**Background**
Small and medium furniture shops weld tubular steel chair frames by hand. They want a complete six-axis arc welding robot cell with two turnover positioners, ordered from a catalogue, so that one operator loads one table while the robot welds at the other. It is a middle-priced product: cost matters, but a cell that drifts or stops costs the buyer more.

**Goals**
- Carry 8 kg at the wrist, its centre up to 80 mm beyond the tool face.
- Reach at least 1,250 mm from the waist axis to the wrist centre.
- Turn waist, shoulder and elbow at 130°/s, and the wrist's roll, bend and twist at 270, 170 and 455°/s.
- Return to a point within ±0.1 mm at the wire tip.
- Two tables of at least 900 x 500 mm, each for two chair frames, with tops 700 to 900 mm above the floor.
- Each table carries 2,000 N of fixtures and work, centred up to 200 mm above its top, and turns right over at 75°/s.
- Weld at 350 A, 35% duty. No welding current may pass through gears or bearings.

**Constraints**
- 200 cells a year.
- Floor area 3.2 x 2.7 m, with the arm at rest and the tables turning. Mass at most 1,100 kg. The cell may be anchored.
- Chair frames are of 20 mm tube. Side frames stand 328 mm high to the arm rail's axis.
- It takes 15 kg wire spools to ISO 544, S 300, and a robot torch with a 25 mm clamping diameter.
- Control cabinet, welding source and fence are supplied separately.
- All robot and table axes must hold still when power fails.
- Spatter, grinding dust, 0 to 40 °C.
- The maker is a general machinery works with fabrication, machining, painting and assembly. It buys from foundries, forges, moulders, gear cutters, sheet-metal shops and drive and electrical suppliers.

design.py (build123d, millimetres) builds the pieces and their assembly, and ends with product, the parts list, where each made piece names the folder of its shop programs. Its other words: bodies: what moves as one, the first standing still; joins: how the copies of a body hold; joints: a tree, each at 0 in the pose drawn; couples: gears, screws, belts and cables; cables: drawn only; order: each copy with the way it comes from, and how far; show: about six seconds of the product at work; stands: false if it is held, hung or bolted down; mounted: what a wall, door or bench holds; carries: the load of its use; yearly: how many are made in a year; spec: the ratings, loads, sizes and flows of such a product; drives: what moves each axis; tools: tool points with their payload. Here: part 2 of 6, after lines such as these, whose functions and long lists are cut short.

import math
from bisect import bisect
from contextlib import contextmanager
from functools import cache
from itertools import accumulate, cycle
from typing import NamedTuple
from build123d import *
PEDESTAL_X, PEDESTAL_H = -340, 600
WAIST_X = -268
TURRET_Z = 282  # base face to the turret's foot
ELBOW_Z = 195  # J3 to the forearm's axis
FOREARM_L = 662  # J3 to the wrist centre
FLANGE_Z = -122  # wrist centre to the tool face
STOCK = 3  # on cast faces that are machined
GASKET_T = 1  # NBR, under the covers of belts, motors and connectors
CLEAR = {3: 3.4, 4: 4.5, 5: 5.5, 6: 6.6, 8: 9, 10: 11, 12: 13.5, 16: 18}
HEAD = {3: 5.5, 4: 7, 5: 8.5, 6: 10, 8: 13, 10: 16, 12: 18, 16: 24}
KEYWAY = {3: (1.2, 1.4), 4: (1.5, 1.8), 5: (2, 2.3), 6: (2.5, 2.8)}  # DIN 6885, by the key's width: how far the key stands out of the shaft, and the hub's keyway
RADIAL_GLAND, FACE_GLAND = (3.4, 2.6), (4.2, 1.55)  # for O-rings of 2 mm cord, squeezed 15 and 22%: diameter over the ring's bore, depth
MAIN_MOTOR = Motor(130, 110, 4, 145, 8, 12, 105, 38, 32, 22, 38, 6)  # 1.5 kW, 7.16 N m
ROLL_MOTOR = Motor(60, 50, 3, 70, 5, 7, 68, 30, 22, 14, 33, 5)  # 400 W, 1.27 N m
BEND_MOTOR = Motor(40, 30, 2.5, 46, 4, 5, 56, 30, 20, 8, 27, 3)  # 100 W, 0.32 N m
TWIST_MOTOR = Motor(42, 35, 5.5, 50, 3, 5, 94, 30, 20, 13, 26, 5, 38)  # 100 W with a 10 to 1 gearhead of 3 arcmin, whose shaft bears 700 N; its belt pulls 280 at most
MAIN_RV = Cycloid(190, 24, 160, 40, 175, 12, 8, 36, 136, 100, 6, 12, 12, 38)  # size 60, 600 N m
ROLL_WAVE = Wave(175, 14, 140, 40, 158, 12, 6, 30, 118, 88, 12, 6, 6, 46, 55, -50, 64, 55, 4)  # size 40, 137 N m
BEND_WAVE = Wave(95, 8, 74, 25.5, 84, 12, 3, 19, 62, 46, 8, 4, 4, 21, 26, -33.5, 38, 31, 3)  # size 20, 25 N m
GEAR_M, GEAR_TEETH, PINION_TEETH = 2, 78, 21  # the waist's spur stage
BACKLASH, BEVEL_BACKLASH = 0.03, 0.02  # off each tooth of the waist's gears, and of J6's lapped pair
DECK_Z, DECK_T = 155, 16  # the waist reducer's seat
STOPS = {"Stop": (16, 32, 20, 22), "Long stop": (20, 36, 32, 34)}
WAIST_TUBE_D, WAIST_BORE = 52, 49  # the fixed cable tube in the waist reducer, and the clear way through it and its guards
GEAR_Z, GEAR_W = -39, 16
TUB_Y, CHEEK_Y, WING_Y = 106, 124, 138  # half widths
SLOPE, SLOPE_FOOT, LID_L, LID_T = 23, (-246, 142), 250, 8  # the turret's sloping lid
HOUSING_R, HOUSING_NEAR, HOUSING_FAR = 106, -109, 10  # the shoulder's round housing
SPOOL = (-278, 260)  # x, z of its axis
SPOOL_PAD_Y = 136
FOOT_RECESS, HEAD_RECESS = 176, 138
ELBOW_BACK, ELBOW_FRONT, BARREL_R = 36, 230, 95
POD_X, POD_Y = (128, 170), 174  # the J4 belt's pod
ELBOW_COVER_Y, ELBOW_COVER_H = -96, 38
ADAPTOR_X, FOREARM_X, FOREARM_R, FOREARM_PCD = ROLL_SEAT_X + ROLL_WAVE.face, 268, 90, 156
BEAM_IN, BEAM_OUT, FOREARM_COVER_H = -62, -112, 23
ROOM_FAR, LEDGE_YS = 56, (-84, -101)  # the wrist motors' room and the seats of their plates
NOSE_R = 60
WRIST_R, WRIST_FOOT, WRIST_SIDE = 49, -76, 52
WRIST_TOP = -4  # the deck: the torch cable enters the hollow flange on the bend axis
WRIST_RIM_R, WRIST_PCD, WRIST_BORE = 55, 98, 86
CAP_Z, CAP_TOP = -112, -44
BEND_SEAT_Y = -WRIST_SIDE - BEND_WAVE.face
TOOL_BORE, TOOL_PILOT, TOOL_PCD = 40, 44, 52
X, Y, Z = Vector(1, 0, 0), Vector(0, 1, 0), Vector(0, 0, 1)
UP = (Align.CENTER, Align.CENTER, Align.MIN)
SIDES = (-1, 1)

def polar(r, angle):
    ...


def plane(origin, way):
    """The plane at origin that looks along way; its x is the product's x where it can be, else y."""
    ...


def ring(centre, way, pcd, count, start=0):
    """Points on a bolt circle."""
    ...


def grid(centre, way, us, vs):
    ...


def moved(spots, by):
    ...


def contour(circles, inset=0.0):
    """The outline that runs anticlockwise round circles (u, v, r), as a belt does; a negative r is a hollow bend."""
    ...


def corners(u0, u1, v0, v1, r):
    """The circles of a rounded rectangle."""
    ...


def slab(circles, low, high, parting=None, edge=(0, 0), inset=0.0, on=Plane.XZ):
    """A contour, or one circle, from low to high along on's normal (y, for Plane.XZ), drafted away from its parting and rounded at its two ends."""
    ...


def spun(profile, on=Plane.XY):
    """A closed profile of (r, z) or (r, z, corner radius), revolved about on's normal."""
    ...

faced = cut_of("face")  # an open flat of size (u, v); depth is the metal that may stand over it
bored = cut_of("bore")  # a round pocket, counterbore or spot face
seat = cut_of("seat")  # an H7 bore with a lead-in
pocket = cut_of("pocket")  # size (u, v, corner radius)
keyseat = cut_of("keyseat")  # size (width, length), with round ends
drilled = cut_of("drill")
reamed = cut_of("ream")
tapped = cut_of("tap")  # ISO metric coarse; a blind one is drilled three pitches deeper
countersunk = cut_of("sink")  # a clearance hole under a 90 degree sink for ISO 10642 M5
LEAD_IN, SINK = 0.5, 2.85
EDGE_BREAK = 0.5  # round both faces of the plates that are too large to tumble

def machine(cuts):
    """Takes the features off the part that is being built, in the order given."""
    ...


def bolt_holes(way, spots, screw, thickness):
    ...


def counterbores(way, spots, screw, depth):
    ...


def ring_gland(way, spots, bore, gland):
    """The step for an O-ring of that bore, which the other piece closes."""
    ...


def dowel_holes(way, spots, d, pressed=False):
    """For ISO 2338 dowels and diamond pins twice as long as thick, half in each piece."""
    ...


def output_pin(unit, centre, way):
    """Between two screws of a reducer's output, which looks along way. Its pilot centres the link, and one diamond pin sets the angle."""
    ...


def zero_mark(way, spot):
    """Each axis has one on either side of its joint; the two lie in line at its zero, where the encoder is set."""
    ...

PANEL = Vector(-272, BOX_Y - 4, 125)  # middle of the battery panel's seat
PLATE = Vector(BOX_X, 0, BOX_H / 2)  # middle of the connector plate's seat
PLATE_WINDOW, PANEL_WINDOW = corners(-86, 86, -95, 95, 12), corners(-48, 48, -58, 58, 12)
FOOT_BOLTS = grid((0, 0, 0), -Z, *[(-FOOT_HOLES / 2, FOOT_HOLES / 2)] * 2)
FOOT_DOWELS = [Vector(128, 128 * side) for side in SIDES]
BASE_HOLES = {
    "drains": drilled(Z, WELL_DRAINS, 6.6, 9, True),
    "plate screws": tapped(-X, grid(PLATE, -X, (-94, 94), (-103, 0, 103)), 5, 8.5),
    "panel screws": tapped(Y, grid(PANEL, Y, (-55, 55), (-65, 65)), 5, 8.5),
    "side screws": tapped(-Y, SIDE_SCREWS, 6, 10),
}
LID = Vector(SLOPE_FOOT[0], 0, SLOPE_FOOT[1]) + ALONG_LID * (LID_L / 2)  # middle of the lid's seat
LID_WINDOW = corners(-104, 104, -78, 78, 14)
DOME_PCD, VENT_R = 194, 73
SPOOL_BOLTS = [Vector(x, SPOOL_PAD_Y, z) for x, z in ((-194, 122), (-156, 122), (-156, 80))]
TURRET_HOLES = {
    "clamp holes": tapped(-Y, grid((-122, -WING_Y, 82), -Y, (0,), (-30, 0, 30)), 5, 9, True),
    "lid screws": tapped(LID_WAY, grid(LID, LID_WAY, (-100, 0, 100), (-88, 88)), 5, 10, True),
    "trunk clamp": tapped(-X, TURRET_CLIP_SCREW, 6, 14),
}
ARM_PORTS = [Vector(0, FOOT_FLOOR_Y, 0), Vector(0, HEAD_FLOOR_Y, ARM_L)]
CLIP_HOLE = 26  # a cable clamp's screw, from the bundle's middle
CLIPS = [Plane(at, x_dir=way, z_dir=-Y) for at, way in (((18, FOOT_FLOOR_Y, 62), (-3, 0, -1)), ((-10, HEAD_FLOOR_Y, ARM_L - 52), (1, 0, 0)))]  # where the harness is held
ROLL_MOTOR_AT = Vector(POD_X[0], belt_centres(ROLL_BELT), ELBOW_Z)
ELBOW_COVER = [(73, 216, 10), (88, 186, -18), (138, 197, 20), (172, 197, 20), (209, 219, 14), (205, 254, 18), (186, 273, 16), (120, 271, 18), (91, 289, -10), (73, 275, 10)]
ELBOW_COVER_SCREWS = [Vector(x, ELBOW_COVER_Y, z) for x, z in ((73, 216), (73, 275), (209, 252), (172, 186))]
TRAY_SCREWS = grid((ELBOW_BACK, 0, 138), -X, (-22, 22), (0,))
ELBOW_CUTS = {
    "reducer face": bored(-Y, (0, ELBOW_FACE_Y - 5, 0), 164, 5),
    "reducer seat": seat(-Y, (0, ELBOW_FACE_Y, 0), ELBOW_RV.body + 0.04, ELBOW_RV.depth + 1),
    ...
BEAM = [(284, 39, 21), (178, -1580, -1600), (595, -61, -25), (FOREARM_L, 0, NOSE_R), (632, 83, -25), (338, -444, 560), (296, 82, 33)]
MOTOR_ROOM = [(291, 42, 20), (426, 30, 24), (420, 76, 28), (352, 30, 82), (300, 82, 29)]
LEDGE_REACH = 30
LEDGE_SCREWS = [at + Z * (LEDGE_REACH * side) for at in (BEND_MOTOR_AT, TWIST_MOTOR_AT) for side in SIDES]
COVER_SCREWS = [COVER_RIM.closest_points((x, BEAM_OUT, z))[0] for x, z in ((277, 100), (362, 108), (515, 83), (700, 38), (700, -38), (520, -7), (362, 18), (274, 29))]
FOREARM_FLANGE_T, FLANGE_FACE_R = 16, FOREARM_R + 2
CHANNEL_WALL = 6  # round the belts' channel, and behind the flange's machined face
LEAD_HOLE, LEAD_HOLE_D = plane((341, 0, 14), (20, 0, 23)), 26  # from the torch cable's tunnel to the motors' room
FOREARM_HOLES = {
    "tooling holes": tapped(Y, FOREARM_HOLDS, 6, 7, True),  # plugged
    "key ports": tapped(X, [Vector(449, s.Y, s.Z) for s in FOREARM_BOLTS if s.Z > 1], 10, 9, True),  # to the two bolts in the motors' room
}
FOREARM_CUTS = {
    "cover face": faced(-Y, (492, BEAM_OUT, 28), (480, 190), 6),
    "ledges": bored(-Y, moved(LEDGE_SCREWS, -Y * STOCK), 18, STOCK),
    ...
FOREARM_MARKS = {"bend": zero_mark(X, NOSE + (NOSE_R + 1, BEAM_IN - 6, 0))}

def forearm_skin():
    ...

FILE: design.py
@cache
def forearm_room():
    """The belts' channel and the motors' room, with the bosses that stand in them."""
    with BuildPart() as room:
        add(slab(BEAM, BEAM_OUT - 8, BEAM_IN - CHANNEL_WALL, inset=CHANNEL_WALL))
        add(slab([(292, 31, 8), *MOTOR_ROOM[1:4], (302, 90, 18)], BEAM_OUT, ROOM_FAR - 6, None, (0, 4)).intersect(slab(MOTOR_ROOM, BEAM_OUT - 1, ROOM_FAR, inset=6.5)).solid())
        with BuildPart(mode=Mode.SUBTRACT):
            add(slab([(0, 0, FLANGE_FACE_R + CHANNEL_WALL)], FOREARM_X, FOREARM_X + CHANNEL_WALL, None, (0, 3), on=Plane.YZ))
            add(slab([(FOREARM_L, 0, NOSE_R - 2)], BEND_SEAT_Y - 16, BEAM_IN))
            add([slab([(s.X, s.Z, 7.2)], BEAM_OUT - STOCK, BEAM_IN - 1) for s in COVER_SCREWS])
            add([slab([(s.X, s.Z, 7), (s.X, s.Z + 16 * side, 7)], s.Y - STOCK, s.Y + 20) for s, side in zip(LEDGE_SCREWS, SIDES * 2)])
        add(slab([(FOREARM_L, 0, BEND_WAVE.body / 2 - STOCK)], BEAM_OUT, BEAM_IN + 6))
    return room.part


@cache
def forearm_tunnel():
    """The torch cable's way through the neck, and the motor leads' way up from it."""
    on = plane((FOREARM_X, 0, 2), (1, 0, -0.19))
    with BuildPart() as tunnel:
        add(spun([(0, -16), (23, -16), (23, 225, 20), (0, 230)], on))
        add(slab([(4, 26, 14), (4, -16, 14)], 18, 82, None, (8, 8), on=on))
        add(slab([(0, 0, LEAD_HOLE_D / 2)], -29, 32, on=LEAD_HOLE))
        add(slab([(354, 0, 20), (400, 0, 20)], -60, -22, on=Plane.XY))
    return tunnel.part


@cache
def make_forearm():
    with BuildPart() as forearm:
        add(forearm_skin())
        add(forearm_room(), mode=Mode.SUBTRACT)
        add(forearm_tunnel(), mode=Mode.SUBTRACT)
        machine(FOREARM_HOLES | FOREARM_CUTS | FOREARM_MARKS)
    return forearm.part


# ================================================================ wrist body: A356, parted on the plane of J5 and J6
# An L: a cheek on the bend reducer, with a hump over the bevel pinion, and a barrel under the open deck
CHEEK_R, HUMP_R, HUMP_Y, SCREW_FACE_Y, PINION_ROOM_Y = 38, 29, -27, -45, -30
WRIST_SCREWS = ring((0, -WRIST_SIDE, 0), Y, BEND_WAVE.out_pcd, BEND_WAVE.out_holes)
HUMP_SCREWS, SUMP_SCREWS = ([spot for spot in WRIST_SCREWS if (spot.Z > WRIST_TOP) == above] for above in (True, False))
CAP_SCREWS = ring((0, 0, WRIST_FOOT), -Z, WRIST_PCD, 6, 30)
SUMP_X, SUMP_Z, SUMP_WALL = 22, -30, 6  # the pocket round the three screws under the deck
PINION_SEAT_Y, PINION_ROOM_D = -43, 35  # the shoulder ahead of the pinion's bearing, and the bore that the pinion passes
GUIDE_SCREWS, WRIST_DECK_T = ring((0, 0, WRIST_TOP), Z, 72, 4)[:3], 5.5
WRIST_CUTS = {
    "foot": faced(-Z, (0, 0, WRIST_FOOT), (130, 130), 8),
    "cap seat": seat(-Z, (0, 0, WRIST_FOOT), WRIST_BORE + 0.04, 34),
    "cap O-ring": ring_gland(-Z, (0, 0, WRIST_FOOT), WRIST_BORE, RADIAL_GLAND),
    "cap screws": tapped(-Z, CAP_SCREWS, 4, 10),
    "hump face": pocket(Z, (0, HUMP_Y + 20, HUMP_R + 1), (84, 40, 9), HUMP_R + 1 - WRIST_TOP),
    "deck": pocket(Z, (0, HUMP_Y + 44, WRIST_TOP + 4), (124, 88, 9), 4),
    "seal seat": seat(Z, (0, 0, WRIST_TOP), 52, 4),
    "tube hole": bored(Z, (0, 0, WRIST_TOP - 4), 48, WRIST_DECK_T - 4, True),
    "guide screws": tapped(Z, GUIDE_SCREWS, 4, WRIST_DECK_T, True),
    "output face": faced(-Y, (0, -WRIST_SIDE - 2, 0), (110, 110), 8),
    "output seat": seat(-Y, (0, -WRIST_SIDE - 2, 0), BEND_WAVE.output + 0.04, 2),  # closed with liquid gasket, which is not drawn
    "pinion bore": seat(-Y, (0, -WRIST_SIDE, 0), 36.99, WRIST_SIDE + PINION_SEAT_Y),
    "pinion room": bored(-Y, (0, PINION_SEAT_Y, 0), PINION_ROOM_D, PINION_ROOM_Y - PINION_SEAT_Y),
    "hump screws": bolt_holes(-Y, HUMP_SCREWS, BEND_WAVE.out_screw, WRIST_SIDE + HUMP_Y),
    "sump screws": bolt_holes(-Y, SUMP_SCREWS, BEND_WAVE.out_screw, WRIST_SIDE + SCREW_FACE_Y),
    "output pin": dowel_holes(-Y, output_pin(BEND_WAVE, (0, -WRIST_SIDE, 0), Y), BEND_WAVE.dowel),
    "port face": faced(Y, (0, WRIST_SIDE, -18), (70, 44), 8),
    "key ports": tapped(Y, moved(SUMP_SCREWS, Y * 2 * WRIST_SIDE), 10, 15, True),  # to the three screws under the deck; they also fill and vent the grease
}
WRIST_MARKS = {"bend": zero_mark(X, (CHEEK_R, 3 - WRIST_SIDE, 0))}


@cache
def wrist_skin():
    back, foot = -WRIST_SIDE - 6, WRIST_FOOT - 4
    drafted = lambda front, high: slab(corners(back, front, foot, high, 3), -70, 70, 0, on=Plane.YZ)
    with BuildPart() as skin:
        add(spun([(0, -90), (WRIST_RIM_R, -90), (WRIST_RIM_R, -62, 2), (WRIST_R, -57, 5), (WRIST_R, 10), (0, 10)]))
        add(slab([(-17, -17, 10), (0, -19, 14), (17, -17, 10), (0, -19, 14)], 10, 70))
        add(slab(corners(-9, 9, -90, -55, 3), 40, WRIST_RIM_R + 7, 40, (0, 2), on=Plane.YZ))  # the lug over the zero block
        add(drafted(WRIST_RIM_R + 1, WRIST_TOP + STOCK), mode=Mode.INTERSECT)
        for r, front in ((CHEEK_R, SCREW_FACE_Y + 2), (HUMP_R, HUMP_Y + STOCK)):
            add(slab([(0, 0, r)], -70, -10).intersect(drafted(front, 60)).solid())
        web = corners(SCREW_FACE_Y - SUMP_WALL, PINION_ROOM_Y, SUMP_Z - SUMP_WALL, WRIST_TOP - 0.5, 4)  # joins cheek and barrel round the pocket
        add(slab(web, -SUMP_X - SUMP_WALL, SUMP_X + SUMP_WALL, 0, (2, 2), on=Plane.YZ))
    return skin.part


@cache
def wrist_room():
    roof = WRIST_TOP - WRIST_DECK_T
    with BuildPart() as room:
        add(spun([(0, -86), (40, -86), (40, -42), (43, -42), (43, roof, 2), (21, roof), (21, 4), (0, 4)]))
        add(slab(corners(-SUMP_X, SUMP_X, SUMP_Z, roof - 1, 5), SCREW_FACE_Y, -20))
    return room.part


@cache
def make_wrist_body():
    with BuildPart() as wrist:
        add(wrist_skin())
        add(wrist_room(), mode=Mode.SUBTRACT)
        machine(WRIST_CUTS | WRIST_MARKS)
    return wrist.part


# ================================================================ ways in which plain pieces are built
class Turned(NamedTuple):
    """Steps (diameter, from z, to z) of the outside and of the bore, rising in z."""
    outer: list
    inner: list = []
    mouth: float = 0  # the radius of a bell mouth at the bore's upper end
    thread: tuple = ()  # (diameter, from z, to z) of a fine thread, cut from the upper end


def chain(steps, side):
    """The points (r, z) of an outside (side 1) or a bore (side -1), with a lead-in on every edge."""
    points = []
    for k, (d, low, high) in enumerate(steps):
        for z, way, near in ((low, 1, k - 1), (high, -1, k + 1)):
            rise = side * (d - steps[near][0]) / 2 if 0 <= near < len(steps) else 1
            edge = min(LEAD_IN, rise / 2, (high - low) / 2 - 0.1)
            points += [(d / 2 - side * edge, z), (d / 2, z + way * edge)][::way] if edge > 0.1 else [(d / 2, z)]
    return points


def turned(sizes, cuts={}):
    outer = chain(sizes.outer, 1)
    inner = chain(sizes.inner, -1) if sizes.inner else [(0, outer[0][1]), (0, outer[-1][1])]
    if sizes.mouth:
        inner[-2:] = [(inner[-2][0], inner[-1][1])]
    with BuildPart() as piece:
        with BuildSketch(Plane.XZ) as half:
            Polygon(*outer, *inner[::-1], align=None)
            if sizes.mouth:
                fillet(half.vertices().sort_by_distance(inner[-1])[0], sizes.mouth)
        revolve(axis=Axis.Z)
        machine(cuts)
    return piece.part


def flat(outline, thickness, cuts={}, edge=0):
    """A plate on z = 0; outline is corner points, or circles as for contour; edge is a chamfer round both faces."""
    with BuildPart() as piece:
        extrude(Face(contour([(*point, 0)[:3] for point in outline])), amount=thickness, dir=Z)
        if edge:
            chamfer(piece.faces().filter_by(Plane.XY).edges(), edge)
        machine(cuts)
    return piece.part


def block(u, v, r=2):
    return corners(-u / 2, u / 2, -v / 2, v / 2, r)


def box_tube(tube, length, cuts={}, mitred=False):
    """Hollow section (w, h, wall, corner) about z; if mitred, the side at +x is the long one."""
    w, h, wall, corner = tube
    with BuildPart() as piece:
        with BuildSketch():
            RectangleRounded(w, h, corner)
            RectangleRounded(w - 2 * wall, h - 2 * wall, corner - wall, mode=Mode.SUBTRACT)
        extrude(amount=length / 2, both=True)
        for side in SIDES * mitred:
            split(bisect_by=Plane((0, 0, side * (length - w) / 2), z_dir=(1, 0, -side)))
        machine(cuts)
    return piece.part


class Flange(NamedTuple):
    """A wall bent through 90 degrees on the base's edge from a to b, up (1) or down (-1); its outline and holes are (along the edge, from the bend's end)."""
    a: tuple
    b: tuple
    way: int
    outline: list
    holes: list = []


class Sheet(NamedTuple):
    """A base on z = 0, anticlockwise, with holes (u, v, diameter) and flanges."""
    t: float
    radius: float
    base: list
    holes: list
    flanges: list


def pierced(outline, holes):
    return Face(contour([(*point, 0)[:3] for point in outline]), [Wire.make_circle(d / 2).moved(Pos(u, v)) for u, v, d in holes])


def wall(length, height, over=(0, 0), relief=1):
    """A flange's outline, whose ends run on past the bend to close the corners."""
    start = [(-over[0], height), (-over[0], relief), (0, relief)] if over[0] else [(0, height)]
    end = [(length, relief), (length + over[1], relief), (length + over[1], height)] if over[1] else [(length, height)]
    return [(0, 0), (length, 0), *end, *start]


def bent(sheet):
    with BuildPart() as piece:
        extrude(pierced(sheet.base, sheet.holes), amount=sheet.t, dir=Z)
        for flange in sheet.flanges:
            a, b = Vector(flange.a), Vector(flange.b)
            along = (b - a).normalized()
            out, centre = along.cross(Z), a + Z * (sheet.t + sheet.radius if flange.way > 0 else -sheet.radius)
            add(Solid.revolve(Face(Wire.make_polygon([a, b, b + Z * sheet.t, a + Z * sheet.t])), 90, Axis(centre, along * -flange.way)))
            on = Plane(centre + out * (sheet.radius + sheet.t * (flange.way < 0)), x_dir=along, z_dir=out * flange.way)
            extrude(pierced(flange.outline, flange.holes).moved(on.location), amount=sheet.t, dir=on.z_dir)
    return piece.part


def toothed(module, teeth, backlash):
    """A spur gear's outline of 20 degrees, with a tooth on +x."""
    pitch, base = module * teeth / 2, module * teeth / 2 * math.cos(math.radians(20))
    tip, root = pitch + module, pitch - 1.25 * module
    foot = max(base, root + 0.3 * module)
    edges = []
    for k in range(teeth):
        at = lambda r, side: polar(r, 360 * k / teeth + side * math.degrees(half_tooth(module, teeth, backlash, r)))
        floor = lambda j, side: polar(root, 360 * j / teeth + side * math.degrees(half_tooth(module, teeth, backlash, foot) + 0.22 * module / root))
        edges += [Edge.make_line(floor(k, -1), at(foot, -1)), Edge.make_three_point_arc(at(foot, -1), at(pitch, -1), at(tip, -1)), Edge.make_line(at(tip, -1), at(tip, 1)),
                  Edge.make_three_point_arc(at(tip, 1), at(pitch, 1), at(foot, 1)), Edge.make_line(at(foot, 1), floor(k, 1)), Edge.make_line(floor(k, 1), floor(k + 1, -1))]
    return Face(Wire(edges))


def half_tooth(module, teeth, backlash, r):
    """Half the angle of an involute tooth at radius r."""
    pitch, involute = module * teeth / 2, lambda a: math.tan(a) - a
    return (math.pi * module / 2 - backlash) / (2 * pitch) + involute(math.radians(20)) - involute(math.acos(min(1, pitch * math.cos(math.radians(20)) / r)))


# ================================================================ the arm's covers
def cast_cover(skin, room, cuts):
    with BuildPart() as cover:
        add(skin)
        add(room, mode=Mode.SUBTRACT)
        machine(cuts)
    return cover.part


def gasket(outline, window, cut):
    """Between two wires, with the holes of its cover's screws."""
    with BuildPart() as piece:
        extrude(Face(outline, [window]), amount=GASKET_T, dir=Z)
        with Locations(*[(spot.X, spot.Y) for spot in cut.spots]):
            Hole(cut.size / 2)
    return piece.part


COVER_FLANGE_T, COVER_WALL, COVER_BRIM, COVER_STOCK = 5, 3.6, 11.2, 2
FOREARM_COVER_CUTS = {"joint": faced(Y, (492, BEAM_OUT, 28), (480, 190), 6), "screws": bolt_holes(Y, COVER_SCREWS, 4, COVER_FLANGE_T)}


@cache
def forearm_cover_shapes():
    """Skin and room."""
    rim = BEAM_OUT + COVER_STOCK
    with BuildPart() as skin:
        add(slab(BEAM, BEAM_OUT - COVER_FLANGE_T, rim, rim, (2, 0)))
        add(slab(BEAM, BEAM_OUT - FOREARM_COVER_H, BEAM_OUT, rim, (6, 0), COVER_BRIM))
    return skin.part, slab(BEAM, BEAM_OUT - FOREARM_COVER_H + COVER_WALL, rim + 1, rim + 1, (2.5, 0), COVER_BRIM + COVER_WALL)


@cache
def make_forearm_cover():
    return cast_cover(*forearm_cover_shapes(), FOREARM_COVER_CUTS)


@cache
def make_forearm_gasket():
    return gasket(contour(BEAM), contour(BEAM, 12), bolt_holes(Z, [(s.X, s.Z) for s in COVER_SCREWS], 4, GASKET_T))


ELBOW_COVER_SINK, COVER_BUSH_AT = 5, Vector(64, ELBOW_COVER_Y - (ELBOW_COVER_H - COVER_WALL) / 2, 245)  # the cover squeezes the bush round the harness
ELBOW_COVER_ROOM = [(56, 229, 6), (78, 214, -9), (138, 198, 16), (204, 220, 10), (179, 273, 11), (120, 270, 14), (78, 277, -9), (56, 262, 6)]
ELBOW_COVER_CUTS = {
    "joint": faced(Y, (143, ELBOW_COVER_Y, 234), (175, 130), 6),
    "screws": bolt_holes(Y, ELBOW_COVER_SCREWS, 4, ELBOW_COVER_H - ELBOW_COVER_SINK),
    "counterbores": bored(-Y, moved(ELBOW_COVER_SCREWS, -Y * ELBOW_COVER_H), 8.5, ELBOW_COVER_SINK),
}


@cache
def elbow_cover_shapes():
    """A shell over the harness, which comes in through the notch at its back."""
    rim, crown = ELBOW_COVER_Y + COVER_STOCK, ELBOW_COVER_Y - ELBOW_COVER_H
    return slab(ELBOW_COVER, crown, rim, rim, (3, 0)), slab(ELBOW_COVER_ROOM, crown + COVER_WALL, rim + 1, rim + 1, (3, 0))


@cache
def make_elbow_cover():
    return cast_cover(*elbow_cover_shapes(), ELBOW_COVER_CUTS)


DOME_H, DOME_FLANGE_T, DOME_BORE = 124, 8, 174
DOME_CUTS = {"joint": faced(-Z, (0, 0, 0), (220, 220), 6), "screws": bolt_holes(-Z, ring((0, 0, 0), -Z, DOME_PCD, 4), 5, DOME_FLANGE_T)}


@cache
def shoulder_dome_shapes():
    skin = spun([(0, -COVER_STOCK), (104, -COVER_STOCK), (103.7, DOME_FLANGE_T, 1.5), (90.5, DOME_FLANGE_T, 2), (88, DOME_H, 44), (0, DOME_H)])
    return skin, spun([(0, -COVER_STOCK - 1), (DOME_BORE / 2, -COVER_STOCK - 1), (84.4, DOME_H - COVER_WALL, 40), (0, DOME_H - COVER_WALL)])


@cache
def make_shoulder_dome():
    return cast_cover(*shoulder_dome_shapes(), DOME_CUTS)


@cache
def make_dome_gasket():
    return gasket(Wire.make_circle(HOUSING_R - 2), Wire.make_circle(DOME_BORE / 2 + 1), DOME_CUTS["screws"])


def local(cut, origin, z):
    """A feature's spots as they lie on the plate that covers it, at height z."""
    return [plane(origin, cut.way).to_local_coords(spot) + Z * z for spot in cut.spots]


LID_OUTLINE = block(LID_L - 4, 2 * TUB_Y - 4, 8)
LID_CUTS = {"screws": bolt_holes(Z, local(TURRET_HOLES["lid screws"], LID, LID_T), 5, LID_T)}


@cache
def make_turret_lid():
    return flat(LID_OUTLINE, LID_T, LID_CUTS)


@cache
def make_lid_gasket():
    return gasket(contour(LID_OUTLINE), contour(LID_WINDOW), LID_CUTS["screws"])


DISC_T, DISC_GAP = 1.5, 8  # each recess of the lower arm has a disc on its floor; the foot's lets the screws' heads show


def recess_disc(recess, clip, port, unit=None):
    screw = clip.from_local_coords((CLIP_HOLE, 0)) - port
    with BuildPart() as disc:
        with BuildSketch():
            Circle(recess / 2 - DISC_GAP)
            Circle(CLEAR[10] / 2, mode=Mode.SUBTRACT)
            with Locations((screw.X, screw.Z)):
                Circle(CLEAR[6] / 2 + 0.2, mode=Mode.SUBTRACT)
            if unit:
                with PolarLocations(unit.out_pcd / 2, unit.out_holes):
                    Circle(HEAD[unit.out_screw] / 2 + 1, mode=Mode.SUBTRACT)
        extrude(amount=DISC_T)
    return disc.part


@cache
def make_foot_disc():
    return recess_disc(FOOT_RECESS, CLIPS[0], ARM_PORTS[0], MAIN_RV)


@cache
def make_head_disc():
    return recess_disc(HEAD_RECESS, CLIPS[1], ARM_PORTS[1])


POD_MID = Vector(sum(POD_X) / 2, POD_Y, ELBOW_Z)
BELT_COVER_OUTLINE, BELT_COVER_T = block(40, 106, 6), 2
BELT_COVER_CUTS = {"screws": bolt_holes(Z, local(ELBOW_CUTS["pod screws"], POD_MID, BELT_COVER_T), 4, BELT_COVER_T)}


@cache
def make_belt_cover():
    return flat(BELT_COVER_OUTLINE, BELT_COVER_T, BELT_COVER_CUTS)


@cache
def make_belt_gasket():
    return gasket(contour(BELT_COVER_OUTLINE), contour(block(28, 78, 5)), BELT_COVER_CUTS["screws"])


# ================================================================ the base's plates
PLATE_T = 4
CONNECTORS_AT = [Vector(y, 0, PLATE_T) for y in (8, 58)]  # motors and brakes; encoders
WELD_SOCKET_AT, GAS_SOCKET_AT = Vector(-52, 35, PLATE_T), Vector(-52, -35, PLATE_T)
EARTH_AT, DRAIN_AT = Vector(-52, -75, PLATE_T), Vector(-52, 77, PLATE_T)
CONNECTOR_PITCHES = {"Connector": (32, 130), "Encoder connector": (32, 103)}  # heavy-duty housings of size 24 and size 16
SOCKET_HOLE, PEG_HOLE, PEG_AT = 24.5, 4.5, 18.5  # for the insulating bush of a 13 mm pin welding socket, EN 60974-12, and its peg against turning
PLATE_OUTLINE, PANEL_OUTLINE = block(208, 228, 6), block(126, 146, 6)


def weld_socket_holes(spots):
    return {"weld sockets": drilled(Z, spots, SOCKET_HOLE, PLATE_T, True), "pegs": drilled(Z, moved(spots, X * PEG_AT), PEG_HOLE, PLATE_T, True)}


CONNECTOR_PLATE_CUTS = {
    "screws": bolt_holes(Z, local(BASE_HOLES["plate screws"], PLATE, PLATE_T), 5, PLATE_T),
    **{f"{name} opening": pocket(Z, at, (35, pitch[1] - 18, 3), PLATE_T, True) for at, (name, pitch) in zip(CONNECTORS_AT, CONNECTOR_PITCHES.items())},
    "connector screws": tapped(Z, [s for at, pitch in zip(CONNECTORS_AT, CONNECTOR_PITCHES.values()) for s in grid(at, Z, *[(-p / 2, p / 2) for p in pitch])], 4, PLATE_T, True),
    **weld_socket_holes([WELD_SOCKET_AT]),
    "gas and drain sockets": drilled(Z, [GAS_SOCKET_AT, DRAIN_AT], 16.5, PLATE_T, True),
    "earth stud": bolt_holes(Z, EARTH_AT, 6, PLATE_T),  # the coat is masked round it, and under the plate's screws
}


@cache
def make_connector_plate():
    return flat(PLATE_OUTLINE, PLATE_T, CONNECTOR_PLATE_CUTS)


@cache
def make_plate_gasket():
    return gasket(contour(PLATE_OUTLINE), contour(PLATE_WINDOW), CONNECTOR_PLATE_CUTS["screws"])


BOARD, BOARD_T, BOARD_HOLES, BOARD_AT, BOARD_LIFT = (80, 40), 1.6, (70, 30), -30, 8
BOARD_PLUGS = [(-16, -10), (16, -10), (-24, 10)]  # the two cells and the way out to the encoders
CELL_D, CELL_L, CELL_AT, STRAP_HOLES, STRAP_T = 18.5, 50, 24, 56, 1

PANEL_CUTS = {
    "screws": bolt_holes(Z, local(BASE_HOLES["panel screws"], PANEL, PLATE_T), 5, PLATE_T),
    "board posts": tapped(-Z, grid((0, BOARD_AT, 0), -Z, *[(-p / 2, p / 2) for p in BOARD_HOLES]), 3, PLATE_T, True),
    "strap screws": tapped(-Z, grid((0, CELL_AT, 0), -Z, (-STRAP_HOLES / 2, STRAP_HOLES / 2), (0,)), 4, PLATE_T, True),
}


@cache
def make_battery_panel():
    return flat(PANEL_OUTLINE, PLATE_T, PANEL_CUTS)


@cache
def make_panel_gasket():
    return gasket(contour(PANEL_OUTLINE), contour(PANEL_WINDOW), PANEL_CUTS["screws"])


@cache
def make_battery_strap():
    return flat(block(STRAP_HOLES + 14, 24, 4), STRAP_T, {"screws": bolt_holes(Z, grid((0, 0, STRAP_T), Z, (-STRAP_HOLES / 2, STRAP_HOLES / 2), (0,)), 4, STRAP_T)})


@cache
def make_backup_board():
    """Joins the two cells through diodes, so that either can be changed while the other keeps the encoders' counts."""
    return flat(block(*BOARD), BOARD_T, {"screws": drilled(Z, grid((0, 0, BOARD_T), Z, *[(-p / 2, p / 2) for p in BOARD_HOLES]), 3.2, BOARD_T, True)})


# ================================================================ waist drive and stops
GEAR_PCD, GEAR_PILOT = 76, 88
WAIST_GEAR = Turned([(GEAR_M * (GEAR_TEETH + 2), 0, GEAR_W), (63, GEAR_W, GEAR_W + 2), (60.01, GEAR_W + 2, GEAR_W + 12)], [(GEAR_PILOT + 0.04, 0, 2), (53, 2, GEAR_W + 12)])
WAIST_GEAR_CUTS = {"screws": countersunk(Z, ring((0, 0, GEAR_W), Z, GEAR_PCD, 6), CLEAR[5], GEAR_W - 2, True)}
PINION_W, PINION_L, PINION_KEYWAY = GEAR_W + 2, 30, MAIN_MOTOR.shaft / 2 + KEYWAY[MAIN_MOTOR.key][1]
WAIST_PINION = Turned([(GEAR_M * (PINION_TEETH + 2), 0, PINION_W), (36, PINION_W, PINION_L)], [(MAIN_MOTOR.shaft + 0.02, 0, PINION_L)])
PINION_CUTS = {"set screw": tapped(Y, (0, 18, 24), 5, 7.4, True)}
WAIST_TUBE_L = TURRET_Z + 10 - DECK_Z + DECK_T
# Each guard is pushed on hot, and its bead snaps behind a lip on the tube's end, which holds it when the reducer warms the acetal
GUARD_GRIP, GUARD_LIP, GUARD_PLAY, GUARD_GROOVE_D = 6, 3, 0.1, WAIST_TUBE_D - 0.8
TUBE_FOOT = -5 - GUARD_GRIP
WAIST_TUBE = Turned([(WAIST_TUBE_D, TUBE_FOOT, TUBE_FOOT + GUARD_LIP), (GUARD_GROOVE_D, TUBE_FOOT + GUARD_LIP, -5), (76, -5, 0), (WAIST_TUBE_D, 0, WAIST_TUBE_L - GUARD_GRIP),
                     (GUARD_GROOVE_D, WAIST_TUBE_L - GUARD_GRIP, WAIST_TUBE_L - GUARD_LIP), (WAIST_TUBE_D, WAIST_TUBE_L - GUARD_LIP, WAIST_TUBE_L)], [(WAIST_BORE, TUBE_FOOT, WAIST_TUBE_L)])
GUARD_BORES = [(GUARD_GROOVE_D + 2 * GUARD_PLAY, -GUARD_GRIP, -GUARD_LIP - GUARD_PLAY), (WAIST_TUBE_D + 2 * GUARD_PLAY, -GUARD_LIP - GUARD_PLAY, 0), (WAIST_BORE, 0, 6)]
TUBE_GUARD = Turned([(56, -GUARD_GRIP, 6)], GUARD_BORES, mouth=2.5)  # one at each end keeps the harness off the steel's edge
WAIST_TUBE_CUTS = {"screws": bolt_holes(-Z, ring((0, 0, -5), -Z, 66, 3), 5, 5)}


def geared(sizes, teeth, cuts):
    with BuildPart() as gear:
        add(turned(sizes, cuts))
        with BuildPart(mode=Mode.INTERSECT):
            extrude(toothed(GEAR_M, teeth, BACKLASH), amount=sizes.outer[0][2], dir=Z)
            Cylinder(GEAR_M * (teeth / 2 - 1.3), sizes.outer[-1][2], align=UP)
    return gear.part


@cache
def make_waist_gear():
    return geared(WAIST_GEAR, GEAR_TEETH, WAIST_GEAR_CUTS)


@cache
def make_waist_pinion():
    with BuildPart() as pinion:
        add(geared(WAIST_PINION, PINION_TEETH, PINION_CUTS))
        Box(PINION_KEYWAY, MAIN_MOTOR.key + 0.02, PINION_L, align=(Align.MIN, Align.CENTER, Align.MIN), mode=Mode.SUBTRACT)  # DIN 6885 keyway, 6 x 6
    return pinion.part


@cache
def make_waist_tube():
    return turned(WAIST_TUBE, WAIST_TUBE_CUTS)


def stop_pin(stop):
    d, depth, _, height = STOPS[stop]
    return Turned([(d + 0.03, -depth, height)])


@cache
def make_stop_pin(stop):
    return turned(stop_pin(stop))


@cache
def make_tube_guard():
    return turned(TUBE_GUARD)


ADAPTOR_L = FOREARM_X - ADAPTOR_X
FOREARM_ADAPTOR = Turned([(2 * FOREARM_R, -2, ADAPTOR_L), (70, ADAPTOR_L, ADAPTOR_L + 4)], [(ROLL_WAVE.output + 0.04, -2, 0), (62, 0, 3), (44, 3, ADAPTOR_L + 4)])
ADAPTOR_SCREWS = ring((0, 0, ADAPTOR_L), Z, ROLL_WAVE.out_pcd, ROLL_WAVE.out_holes)
ADAPTOR_CUTS = {
    "counterbores": counterbores(Z, ADAPTOR_SCREWS, 6, ADAPTOR_L - 17),
    "screws": bolt_holes(Z, moved(ADAPTOR_SCREWS, Z * (17 - ADAPTOR_L)), 6, 17),
    "forearm bolts": tapped(Z, ring((0, 0, ADAPTOR_L), Z, FOREARM_PCD, 6), 8, 18),
    "forearm dowel": dowel_holes(Z, (0, -FOREARM_PCD / 2, ADAPTOR_L), 6, True),
    "output pin": dowel_holes(-Z, output_pin(ROLL_WAVE, (0, 0, 0), Z), ROLL_WAVE.dowel),
}
ADAPTOR_MARKS = {"roll": zero_mark(X, (FOREARM_R, 0, 6))}
ROLL_TUBE_L = 136
COLLAR_Z = ROLL_TUBE_L - ADAPTOR_L - 4  # the collar is shut in between reducer and adaptor
ROLL_TUBE = Turned([(43.9, 0, COLLAR_Z + 0.1), (61.8, COLLAR_Z + 0.1, COLLAR_Z + 3), (44.09, COLLAR_Z + 3, ROLL_TUBE_L)], [(TOOL_BORE, 0, ROLL_TUBE_L)])
MOTOR_PLATE_T, SLIDE = 6, 4  # each motor plate slides this far to tighten its belt


@cache
def make_forearm_adaptor():
    return turned(FOREARM_ADAPTOR, ADAPTOR_CUTS | ADAPTOR_MARKS)


@cache
def make_roll_tube():
    return turned(ROLL_TUBE)


def motor_plate(outline, motor, slots, screw):
    with BuildPart() as piece:
        add(flat(outline, MOTOR_PLATE_T, motor_plate_cuts(motor)))
        with BuildSketch():
            Circle(motor.pilot / 2 + 0.15)
            with Locations(*slots):
                SlotCenterToCenter(SLIDE, CLEAR[screw] + 0.5)
        extrude(amount=MOTOR_PLATE_T, mode=Mode.SUBTRACT)
    return piece.part


def motor_plate_cuts(motor):
    return {"motor screws": tapped(Z, ring((0, 0, MOTOR_PLATE_T), Z, motor.pcd, 4, 45), motor.screw, MOTOR_PLATE_T, True)}


@cache
def make_roll_motor_plate():
    return motor_plate(corners(-31, 36, -54, 54, 5), ROLL_MOTOR, [(s.X, s.Y) for s in local(ELBOW_CUTS["plate screws"], ROLL_MOTOR_AT, 0)], 5)


def forearm_motor_plate(motor):
    outline = [(22, -19, 2), (22, 19, 2), (5, LEDGE_REACH + 3, 3), (-5, LEDGE_REACH + 3, 3), (-22, 19, 2), (-22, -19, 2), (-5, -LEDGE_REACH - 3, 3), (5, -LEDGE_REACH - 3, 3)]
    return motor_plate(outline, motor, [(0, side * LEDGE_REACH) for side in SIDES], 4)


@cache
def make_wrist_motor_plate():
    return forearm_motor_plate(BEND_MOTOR)


@cache
def make_gearhead_plate():
    return forearm_motor_plate(TWIST_MOTOR)


# ================================================================ wrist
PULLEY_W, PULLEY_PILOT = 13, 2  # a wave generator's end reaches this far into its pulley, and centres it
PINION_NOSE_Y, CROSS_END_Y = -32, BEND_SEAT_Y + BEND_WAVE.end + PULLEY_PILOT - 2 * PULLEY_W - 1
CROSS_D, CROSS_L = 12, PINION_NOSE_Y - CROSS_END_Y
CROSS_SHAFT = Turned([(CROSS_D + 0.01, 0, CROSS_L)])
CROSS_KEY, SHIM_T = (4, 12), 1  # DIN 6885 A; the shims behind both bevel gears are chosen to set the backlash
KEYSEAT = CROSS_KEY[0] - KEYWAY[CROSS_KEY[0]][0]
CROSS_CUTS = {"keyseats": keyseat(X, [((CROSS_D + 0.01) / 2, 0, z) for z in (10, CROSS_L - 7.5)], CROSS_KEY, KEYSEAT)}
# A screw in the shaft's end draws it through its outer bearing, and then draws the pulley on until flush, so that no force passes through the balls
CROSS_HOLES = {"draw thread": tapped(Z, (0, 0, CROSS_L), 4, 10)}
BEARING_ZS, BEARING_W = (-100, -51), 7  # a matched pair, back to back, round the tool flange
GEAR_SEAT, GEAR_TOP, NUT_THREAD, NUT_H, FLANGE_TOP = 50.01, -21, 48, 7, WRIST_TOP - 0.5  # the ring nut clamps the bevel gear and closes the pair's preload
TOOL_FLANGE = Turned([(72, FLANGE_Z, CAP_Z - 2), (60, CAP_Z - 2, CAP_Z + 9), (54, CAP_Z + 9, BEARING_ZS[0]), (GEAR_SEAT, BEARING_ZS[0], GEAR_TOP - 4), (NUT_THREAD, GEAR_TOP - 4, GEAR_TOP + 8), (45, GEAR_TOP + 8, FLANGE_TOP)],
                     [(TOOL_PILOT, FLANGE_Z, FLANGE_Z + 3), (TOOL_BORE, FLANGE_Z + 3, FLANGE_TOP)], thread=(NUT_THREAD, GEAR_TOP + 8, GEAR_TOP - 1))
TOOL_CUTS = {
    "torch screws": tapped(-Z, ring((0, 0, FLANGE_Z), -Z, TOOL_PCD, 8), 4, 8),
    "dowel": dowel_holes(-Z, ring((0, 0, FLANGE_Z), -Z, TOOL_PCD, 1, 112.5), 4, True),
    "keyseat": keyseat(X, (GEAR_SEAT / 2, 0, -34), CROSS_KEY, KEYSEAT),
}
TOOL_MARKS = {"twist": zero_mark(X, (36, 0, FLANGE_Z + 4))}
RING_NUT = Turned([(58, 0, NUT_H)], [(NUT_THREAD, 0, NUT_H)], thread=(NUT_THREAD, NUT_H, 0))
RING_NUT_CUTS = {"spanner holes": drilled(Z, ring((0, 0, NUT_H), Z, 53, 4), 2.5, 3)}
GUIDE_T, GUIDE_SINK = 6, 2.5
CABLE_GUIDE = Turned([(88, 0, GUIDE_T)], [(TOOL_BORE - 1, 0, GUIDE_T)], mouth=5)  # stands still, and keeps the torch cable off the turning flange's lip
GUIDE_CUTS = {
    "flat": faced(-Y, (0, HUMP_Y + 4.5, GUIDE_T / 2), (96, 2 * GUIDE_T), 24),  # clear of the hump's screws
    "counterbores": bored(Z, moved(GUIDE_SCREWS, Z * (GUIDE_T - WRIST_TOP)), 8.5, GUIDE_SINK),
    "screws": bolt_holes(Z, moved(GUIDE_SCREWS, Z * (GUIDE_T - GUIDE_SINK - WRIST_TOP)), 4, GUIDE_T - GUIDE_SINK),
}
ZERO_BLOCK, ZERO_BLOCK_T, ZERO_SCREWS = Vector(WRIST_RIM_R - 1, 0, CAP_Z + 11), 5, (-3, 6)
ZERO_BLOCK_CUTS = {"screws": bolt_holes(Z, grid((0, 0, ZERO_BLOCK_T), Z, (0,), ZERO_SCREWS), 4, ZERO_BLOCK_T)}
RETAINER_NIP = 0.4  # the upper outer ring stands this far out of the cap, so that the retainer clamps the pair
CAP_RIM = CAP_TOP - RETAINER_NIP
CAP_SEAT = 65.03  # a sliding fit, closed with retaining compound: only the pair's inner rings are pressed
WRIST_CAP = Turned([(2 * WRIST_RIM_R, CAP_Z, WRIST_FOOT), (WRIST_BORE, WRIST_FOOT, CAP_RIM)], [(80, CAP_Z, CAP_Z + 8), (61.5, CAP_Z + 8, BEARING_ZS[0]), (CAP_SEAT, BEARING_ZS[0], CAP_RIM)])
CAP_GRIP, RETAINER_T = 12, 2
WRIST_CAP_CUTS = {
    "flutes": bored(-Z, [Vector(s.X, s.Y, CAP_Z) + Vector(s.X, s.Y).normalized() * 2.5 for s in CAP_SCREWS], 14, WRIST_FOOT - CAP_GRIP - CAP_Z),
    "screws": bolt_holes(-Z, moved(CAP_SCREWS, -Z * CAP_GRIP), 4, CAP_GRIP),
    "retainer screws": tapped(Z, ring((0, 0, CAP_RIM), Z, 75, 4), 3, 8),
    "block seat": pocket(X, ZERO_BLOCK + (2, 0, -3), (34, 30, 4), 2),
    "block screws": tapped(X, grid(ZERO_BLOCK, X, (0,), ZERO_SCREWS), 4, 8),
}
SPACER_L = BEARING_ZS[1] - BEARING_ZS[0] - BEARING_W  # both are ground in one setting, alike within 0.002, and stay a pair: they add nothing to the bearings' preload
INNER_SPACER, OUTER_SPACER = Turned([(54.5, 0, SPACER_L)], [(50.1, 0, SPACER_L)]), Turned([(64.9, 0, SPACER_L)], [(60.5, 0, SPACER_L)])


@cache
def make_cross_shaft():
    """Carries J6 through the J5 reducer."""
    return turned(CROSS_SHAFT, CROSS_CUTS | CROSS_HOLES)


@cache
def make_tool_flange():
    return turned(TOOL_FLANGE, TOOL_CUTS | TOOL_MARKS)


@cache
def make_wrist_cap():
    return turned(WRIST_CAP, WRIST_CAP_CUTS)


@cache
def make_inner_spacer():
    return turned(INNER_SPACER)


@cache
def make_outer_spacer():
    return turned(OUTER_SPACER)


@cache
def make_bearing_retainer():
    with BuildPart() as retainer:
        with BuildSketch():
            Circle(42)
            Circle(30.5, mode=Mode.SUBTRACT)
            with PolarLocations(37.5, 4):
                Circle(CLEAR[3] / 2, mode=Mode.SUBTRACT)
        extrude(amount=RETAINER_T)
    return retainer.part


@cache
def make_ring_nut():
    return turned(RING_NUT, RING_NUT_CUTS)


@cache
def make_cable_guide():
    return turned(CABLE_GUIDE, GUIDE_CUTS)


@cache
def make_zero_block():
    """Its notch points at the tool flange's mark."""
    return flat([(-9, -11), (-2, -11), (0, -9), (2, -11), (9, -11), (9, 11), (-9, 11)], ZERO_BLOCK_T, ZERO_BLOCK_CUTS)


# ================================================================ torch holder, from the tool face
RING_H, HOLDER_X, HOLDER_L, HOLDER_T, TORCH_D = 32, -29, 70, 20, 25
TORCH_RING = Turned([(76, -RING_H, 0), (TOOL_PILOT - 0.04, 0, 2.5)], [(TOOL_BORE, -RING_H, 2.5)])
HOLDER_BAR, HOLDER_SCREWS, HOLDER_DOWELS = (12, 35), (-5.5, 5.5), (-13, 13)  # a dowel and a diamond pin at each end of the strut
TORCH_PIN_X = -17  # in the notch of the torch's collar, it sets the way that the neck points
RING_SCREWS = ring((0, 0, -RING_H), -Z, TOOL_PCD, 4, 45)
TORCH_RING_CUTS = {
    "counterbores": bored(-Z, RING_SCREWS, 8.5, RING_H - 14),
    "screws": bolt_holes(-Z, moved(RING_SCREWS, Z * (RING_H - 14)), 4, 14),
    "holder screws": tapped(-Z, grid((HOLDER_X, 0, -RING_H), -Z, (0,), HOLDER_SCREWS), 5, 13),
    "strut dowels": dowel_holes(-Z, grid((HOLDER_X, 0, -RING_H), -Z, (0,), HOLDER_DOWELS), 4, True),
    "dowel": dowel_holes(Z, [Vector(s.X, s.Y) for s in TOOL_CUTS["dowel"].spots], 4),
}
TORCH_STRUT_CUTS = {
    "screws": bolt_holes(Z, grid((0, 0, HOLDER_L), Z, (0,), HOLDER_SCREWS), 6, HOLDER_L),
    "ring dowels": dowel_holes(Z, grid((0, 0, HOLDER_L), Z, (0,), HOLDER_DOWELS), 4),
    "clamp dowels": dowel_holes(-Z, grid((0, 0, 0), -Z, (0,), HOLDER_DOWELS), 4, True),
}
TORCH_CLAMP_CUTS = {
    "bore": reamed(Z, (0, 0, HOLDER_T), TORCH_D, HOLDER_T, True),
    "screws": bolt_holes(Z, grid((HOLDER_X, 0, HOLDER_T), Z, (0,), HOLDER_SCREWS), 5, HOLDER_T),
    "strut dowels": dowel_holes(Z, grid((HOLDER_X, 0, HOLDER_T), Z, (0,), HOLDER_DOWELS), 4),
    "torch pin": dowel_holes(-Z, (TORCH_PIN_X, 0, 0), 4, True),
    "pinch hole": drilled(-Y, (19, -13, HOLDER_T / 2), CLEAR[5], 12),
    "pinch thread": tapped(Y, (19, 13, HOLDER_T / 2), 5, 12, True),
}


@cache
def make_torch_ring():
    return turned(TORCH_RING, TORCH_RING_CUTS)


@cache
def make_torch_strut():
    with BuildPart() as strut:
        Box(*HOLDER_BAR, HOLDER_L, align=UP)
        machine(TORCH_STRUT_CUTS)
    return strut.part


@cache
def torch_clamp_blank():
    with BuildPart() as clamp:
        with BuildSketch():
            with Locations((-4.5, 0)):
                RectangleRounded(61, 26, 2)
            RectangleRounded(HOLDER_BAR[0] / 2 - HOLDER_X, HOLDER_BAR[1], 2, align=(Align.MAX, Align.CENTER))
            Circle(19)
            Circle(TORCH_D / 2 - 3, mode=Mode.SUBTRACT)
            Rectangle(30, 2, align=(Align.MIN, Align.CENTER), mode=Mode.SUBTRACT)
        extrude(amount=HOLDER_T)
    return clamp.part


@cache
def make_torch_clamp():
    with BuildPart() as clamp:
        add(torch_clamp_blank())
        machine(TORCH_CLAMP_CUTS)
    return clamp.part


# ================================================================ wire feeder, from J3
FEEDER_X, FEEDER_Z, FEEDER_Y, FEEDER_T = (-302, -63), (104, 272), 50, 1.5
TRAY_T, TRAY_Y, TRAY_END = 6, FEEDER_Y, -262
FEEDER_MID = Vector(sum(FEEDER_X) / 2, FEEDER_Y, sum(FEEDER_Z) / 2)
FEEDER_U, FEEDER_V, FEEDER_DEEP = (FEEDER_X[1] - FEEDER_X[0]) / 2 - 2 * FEEDER_T, (FEEDER_Z[1] - FEEDER_Z[0]) / 2 - 2 * FEEDER_T, 2 * FEEDER_Y - 3 * FEEDER_T
PILLARS = [(u, v) for u in (-104, 104) for v in (-68, 68)]
DRIVE_SCREWS = [(u, v) for u in (-70, 70) for v in (-26, 40)]
VALVE_SCREWS = [(-60, -52), (-30, -52)]
FEEDER_BOLTS = [(x, y) for x in (-230, -100) for y in (-22, 22)]
WIRE_V, LEAD_V = ELBOW_Z - FEEDER_MID.Z, 46  # the wire's line and the leads, above the case's middle


def feeder_wall(a, b, over, holes):
    return Flange(a, b, 1, wall(math.dist(a, b), FEEDER_DEEP, (over, over)), [(s, FEEDER_Y - 2 * FEEDER_T - y, d) for s, y, d in holes])


FEEDER_CORNERS = [(-FEEDER_U, -FEEDER_V), (FEEDER_U, -FEEDER_V), (FEEDER_U, FEEDER_V), (-FEEDER_U, FEEDER_V)]
FEEDER_CASE = Sheet(FEEDER_T, FEEDER_T, FEEDER_CORNERS, [(u, v, CLEAR[4]) for u, v in PILLARS + VALVE_SCREWS] + [(u, v, CLEAR[5]) for u, v in DRIVE_SCREWS], [
    feeder_wall(*FEEDER_CORNERS[:2], 1.2, [(x - FEEDER_MID.X + FEEDER_U, y, CLEAR[6]) for x, y in FEEDER_BOLTS]),
    feeder_wall(*FEEDER_CORNERS[2:], 1.2, []),
    feeder_wall(*FEEDER_CORNERS[1:3], 2 * FEEDER_T, [(FEEDER_V + WIRE_V, 0, SOCKET_HOLE), (FEEDER_V + WIRE_V, PEG_AT, PEG_HOLE), (FEEDER_V + LEAD_V, 0, 16.5)]),
    feeder_wall(FEEDER_CORNERS[3], FEEDER_CORNERS[0], 2 * FEEDER_T, [(FEEDER_V - WIRE_V, 0, 16.5), (FEEDER_V - LEAD_V, 0, 20)])])
TRAY_FRONT = ELBOW_BACK - 2 * TRAY_T
FEEDER_TRAY = Sheet(TRAY_T, TRAY_T, [(TRAY_END, -TRAY_Y), (TRAY_FRONT, -TRAY_Y), (TRAY_FRONT, TRAY_Y), (TRAY_END, TRAY_Y)], [(x, y, CLEAR[6]) for x, y in FEEDER_BOLTS], [
    Flange((TRAY_FRONT, -TRAY_Y), (TRAY_FRONT, TRAY_Y), 1, wall(2 * TRAY_Y, 44), [(TRAY_Y + s.Y, s.Z - FEEDER_Z[0] - TRAY_T, CLEAR[8]) for s in TRAY_SCREWS])])


@cache
def make_feeder_case():
    return bent(FEEDER_CASE)


@cache
def make_feeder_door():
    holes = bolt_holes(Z, [(u, v, FEEDER_T) for u, v in PILLARS], 4, FEEDER_T)
    return flat(block(FEEDER_X[1] - FEEDER_X[0], FEEDER_Z[1] - FEEDER_Z[0]), FEEDER_T, {"screws": holes})


@cache
def make_feeder_tray():
    return bent(FEEDER_TRAY)


# ================================================================ spool carrier; its u runs up the slanting bracket from the spool's axis
BRACKET_T, BRACKET_W, BRACKET_LEAN, BRACKET_U, CONDUIT_V, CONDUIT_H = 8, 96, 134, (-232, 238), -18, 60
CONDUIT_AT = Vector(BRACKET_U[1] + 2 * BRACKET_T + 1, CONDUIT_V, 2 * BRACKET_T + 1 + CONDUIT_H)  # level with the middle of the coil
BRACKET_ON = Plane((SPOOL[0], SPOOL_PAD_Y, SPOOL[1]), x_dir=(polar(1, BRACKET_LEAN)[0], 0, polar(1, BRACKET_LEAN)[1]), z_dir=Y)
SPINDLE_PCD, SPINDLE_L, SPOOL_GAP, DRUM_T = 76, 122, 14, 3
SPOOL_D, SPOOL_W = 300, 103  # ISO 544, S 300
SPINDLE_SCREWS = ring((0, 0, 0), -Z, SPINDLE_PCD, 3, 32)
SPARE_HOLES = ring((0, 0, 0), -Z, 48, 3, 92)
SPOOL_BRACKET = Sheet(BRACKET_T, BRACKET_T + 1, [(BRACKET_U[0] + 10, 10 - BRACKET_W / 2, 10), (BRACKET_U[1], -BRACKET_W / 2), (BRACKET_U[1], BRACKET_W / 2), (BRACKET_U[0] + 10, BRACKET_W / 2 - 10, 10)],
                      [(*tuple(BRACKET_ON.to_local_coords(s))[:2], CLEAR[8]) for s in SPOOL_BOLTS] + [(s.X, s.Y, CLEAR[8]) for s in SPINDLE_SCREWS] + [(s.X, s.Y, 8) for s in SPARE_HOLES],
                      [Flange((BRACKET_U[1], -BRACKET_W / 2), (BRACKET_U[1], BRACKET_W / 2), 1, wall(BRACKET_W, CONDUIT_H + 22), [(BRACKET_W / 2 + CONDUIT_V, CONDUIT_H, 16.5)])])
# The spool's brake: a nut on the spindle's neck sets a spring, which presses a pinned cup on the spool with 85 N.
# On the standard's narrowest spool, 100, the cup has half of its travel left and presses with 60 N until the nut is set again
CUP_Z, CUP_FLOOR, CUP_TRAVEL = 77, 4, 6
SPINDLE_NECK_Z = CUP_Z - CUP_TRAVEL
BRAKE_SPRING = {"wire": 2.5, "outer": 28, "active_coils": 3, "free_length": 32.5, "fitted_length": 22}
SPOOL_SPINDLE = Turned([(92, 0, SPOOL_GAP), (50, SPOOL_GAP, SPINDLE_NECK_Z), (16, SPINDLE_NECK_Z, SPINDLE_L)], thread=(16, SPINDLE_L, SPINDLE_L - 24))  # for the spool's 50.5 bore
CUP_PIN = Vector(17.5, 0, 0)
SPINDLE_CUTS = {"screws": tapped(-Z, SPINDLE_SCREWS, 8, SPOOL_GAP, True), "end screw": tapped(Z, (0, 0, SPINDLE_L), 8, 18), "pin": reamed(Z, CUP_PIN + Z * SPINDLE_NECK_Z, 4, 9)}
CUP_L = SPOOL_GAP + SPOOL_W - CUP_Z
BRAKE_CUP = Turned([(50, 0, CUP_L), (90, CUP_L, CUP_L + 3)], [(16.5, 0, CUP_FLOOR), (42, CUP_FLOOR, CUP_L + 3)])
BRAKE_CUP_CUTS = {"pin": drilled(-Z, CUP_PIN, 4.2, CUP_FLOOR, True)}


@cache
def make_spool_bracket():
    return bent(SPOOL_BRACKET)


@cache
def make_spool_spindle():
    return turned(SPOOL_SPINDLE, SPINDLE_CUTS)


@cache
def make_brake_cup():
    return turned(BRAKE_CUP, BRAKE_CUP_CUTS)


@cache
def make_brake_spring():
    return tube(BRAKE_SPRING["outer"] - 2 * BRAKE_SPRING["wire"], BRAKE_SPRING["outer"], 0, BRAKE_SPRING["fitted_length"])


# ================================================================ pedestal, from the middle of its floor plate
FLOOR_PLATE, FLOOR_T, TOP_T, RIB_T = 500, 12, 18, 10  # the top is faced after welding
COLUMN = (250, 250, 6, 12)
PEDESTAL_L = PEDESTAL_H - FLOOR_T - TOP_T
ANCHORS = grid((0, 0, 0), Z, (-150, 150), (-225, 225))  # four bonded M16 floor anchors in the brim, their holes filled with the resin
FLOOR_PLATE_CUTS = {"anchors": bolt_holes(Z, moved(ANCHORS, Z * FLOOR_T), 16, FLOOR_T)}
PEDESTAL_TOP_CUTS = {
    "robot bolts": tapped(Z, [Vector(s.X + WAIST_X - PEDESTAL_X, s.Y, TOP_T) for s in FOOT_BOLTS], 16, TOP_T, True),
    "robot dowels": dowel_holes(Z, moved(FOOT_DOWELS, Vector(WAIST_X - PEDESTAL_X, 0, TOP_T)), 12, True)}


@cache
def make_floor_plate():
    return flat(block(FLOOR_PLATE, FLOOR_PLATE), FLOOR_T, FLOOR_PLATE_CUTS, EDGE_BREAK)


@cache
def make_pedestal_column():
    return box_tube(COLUMN, PEDESTAL_L)


@cache
def make_pedestal_rib():
    return flat([(0, 0), (120, 0), (120, 60), (72, PEDESTAL_L), (0, PEDESTAL_L)], RIB_T)


@cache
def make_pedestal_top():
    return flat(corners(-200, 245, -200, 200, 10), TOP_T, PEDESTAL_TOP_CUTS, EDGE_BREAK)


# ================================================================ station frame, from the floor under its middle
FRAME_L, FRAME_W, RAIL, SKID = 1700, 580, (40, 90, 4, 6), (80, 80, 4, 6)
FRAME_TOP = SKID[1] + RAIL[1]
DECK_X, DECK_PLATE_T, SKID_CAP_T = 540, 10, 4  # DECK_X: where each end's deck begins
DECK_L = FRAME_L / 2 - DECK_X - 2 * RAIL[0]
SOLE_L, SOLE_T = 120, 12
COLUMN_X, COLUMN_L, CAP_T, SHORT_RIB_Y = 715, 445, 12, 105
CAP_TOP_Z = FRAME_TOP + COLUMN_L + CAP_T
AXIS_Z = 770
COLUMN_PLATE, COLUMN_PLATE_OUTLINE = Vector(62, COLUMN[1] / 2, 100), block(96, 170, 6)  # the sockets' plate, over a window
COLUMN_WINDOW = {"window": pocket(Y, COLUMN_PLATE, (66, 136, 9), COLUMN[2], True)}
COLUMN_CUTS = {
    "plate screws": tapped(Y, grid(COLUMN_PLATE, Y, (-40, 40), (-77, 77)), 5, COLUMN[2], True),
    "earth screw": tapped(Y, (-60, COLUMN[1] / 2, 60), 6, COLUMN[2], True)}
SERVO_SOCKETS, RETURN_SOCKETS = (grid((0, 0, PLATE_T), Z, (0,), vs) for vs in ((-44, -2), (-32, 32)))
BATTERY_BOX_AT, BATTERY_BOX_HOLES, BATTERY_BOX_H = Vector(0, 44, 0), (-26, 26), 21
COLUMN_PLATE_CUTS = {"screws": bolt_holes(Z, local(COLUMN_CUTS["plate screws"], COLUMN_PLATE, PLATE_T), 5, PLATE_T)}
SERVO_PLATE_CUTS = COLUMN_PLATE_CUTS | {
    "motor socket": drilled(Z, SERVO_SOCKETS[0], 20.5, PLATE_T, True), "encoder socket": drilled(Z, SERVO_SOCKETS[1], 16.5, PLATE_T, True),
    "box screws": tapped(-Z, grid(BATTERY_BOX_AT, -Z, BATTERY_BOX_HOLES, (0,)), 4, PLATE_T, True)}
RETURN_PLATE_CUTS = COLUMN_PLATE_CUTS | weld_socket_holes(RETURN_SOCKETS)
# Caps, feet, head wall, ledges and table pads are faced after welding; both stocks are set in line on a mandrel, then reamed for their dowels
BRACKET_FOOT_T = 14
HEAD_BOLTS = [Vector(x, y, 0) for x in (-745, -630) for y in (-166, 166)]
HEAD_DOWELS, TAIL_DOWELS = ([Vector(x, 105 * side, 0) for side in SIDES] for x in (-700, 740))
TAIL_BOLTS = [Vector(x, y, 0) for x in (660, 815) for y in (-80, 80)]
HEAD_LEAD, TAIL_LEAD = Vector(-748, 70, 0), Vector(770, 0, 0)  # the leads' ways down into the columns


@cache
def make_frame_rail():
    return box_tube(RAIL, FRAME_L, mitred=True)


@cache
def make_frame_end():
    return box_tube(RAIL, FRAME_W, mitred=True)


@cache
def make_cross_tube():
    return box_tube(RAIL, FRAME_W - 2 * RAIL[0])


@cache
def make_deck_plate():
    return flat(block(DECK_L, FRAME_W - 2 * RAIL[0], 1), DECK_PLATE_T)


@cache
def make_skid():
    return box_tube(SKID, FRAME_W - 2 * SKID_CAP_T)


@cache
def make_skid_cap():
    return flat(block(*SKID[:2], 3), SKID_CAP_T)


@cache
def make_foot_sole():
    return flat(block(SKID[0], SOLE_L), SOLE_T, {"anchor": drilled(Z, (0, 14, SOLE_T), 26, SOLE_T, True)})


@cache
def make_foot_gusset():
    return flat([(0, 0), (SOLE_L - 4, 0), (SOLE_L - 4, 3), (10, SKID[1] - SOLE_T), (0, SKID[1] - SOLE_T)], RIB_T)


@cache
def make_column():
    return box_tube(COLUMN, COLUMN_L, COLUMN_WINDOW | COLUMN_CUTS)


@cache
def make_servo_plate():
    return flat(COLUMN_PLATE_OUTLINE, PLATE_T, SERVO_PLATE_CUTS)


@cache
def make_return_plate():
    return flat(COLUMN_PLATE_OUTLINE, PLATE_T, RETURN_PLATE_CUTS)


@cache
def make_long_rib():
    return flat([(0, 0), (115, 0), (115, 6), (8, 390), (0, 390)], RIB_T)


@cache
def make_short_rib():
    return flat([(0, 0), (48, 0), (48, 6), (10, 310), (0, 310)], RIB_T)


def cap_cuts(bolts, dowels, lead):
    return {"bolts": tapped(Z, moved(bolts, Z * CAP_T), 12, CAP_T, True), "dowels": reamed(Z, moved(dowels, Z * CAP_T), 8, CAP_T, True), "lead": drilled(Z, lead + Z * CAP_T, 36, CAP_T, True)}


HEAD_CAP_Y = 180
HEAD_CAP_CUTS = cap_cuts(HEAD_BOLTS, HEAD_DOWELS, HEAD_LEAD) | {"edge hole": tapped(-Y, (-605, -HEAD_CAP_Y, CAP_T / 2), 5, 10)}
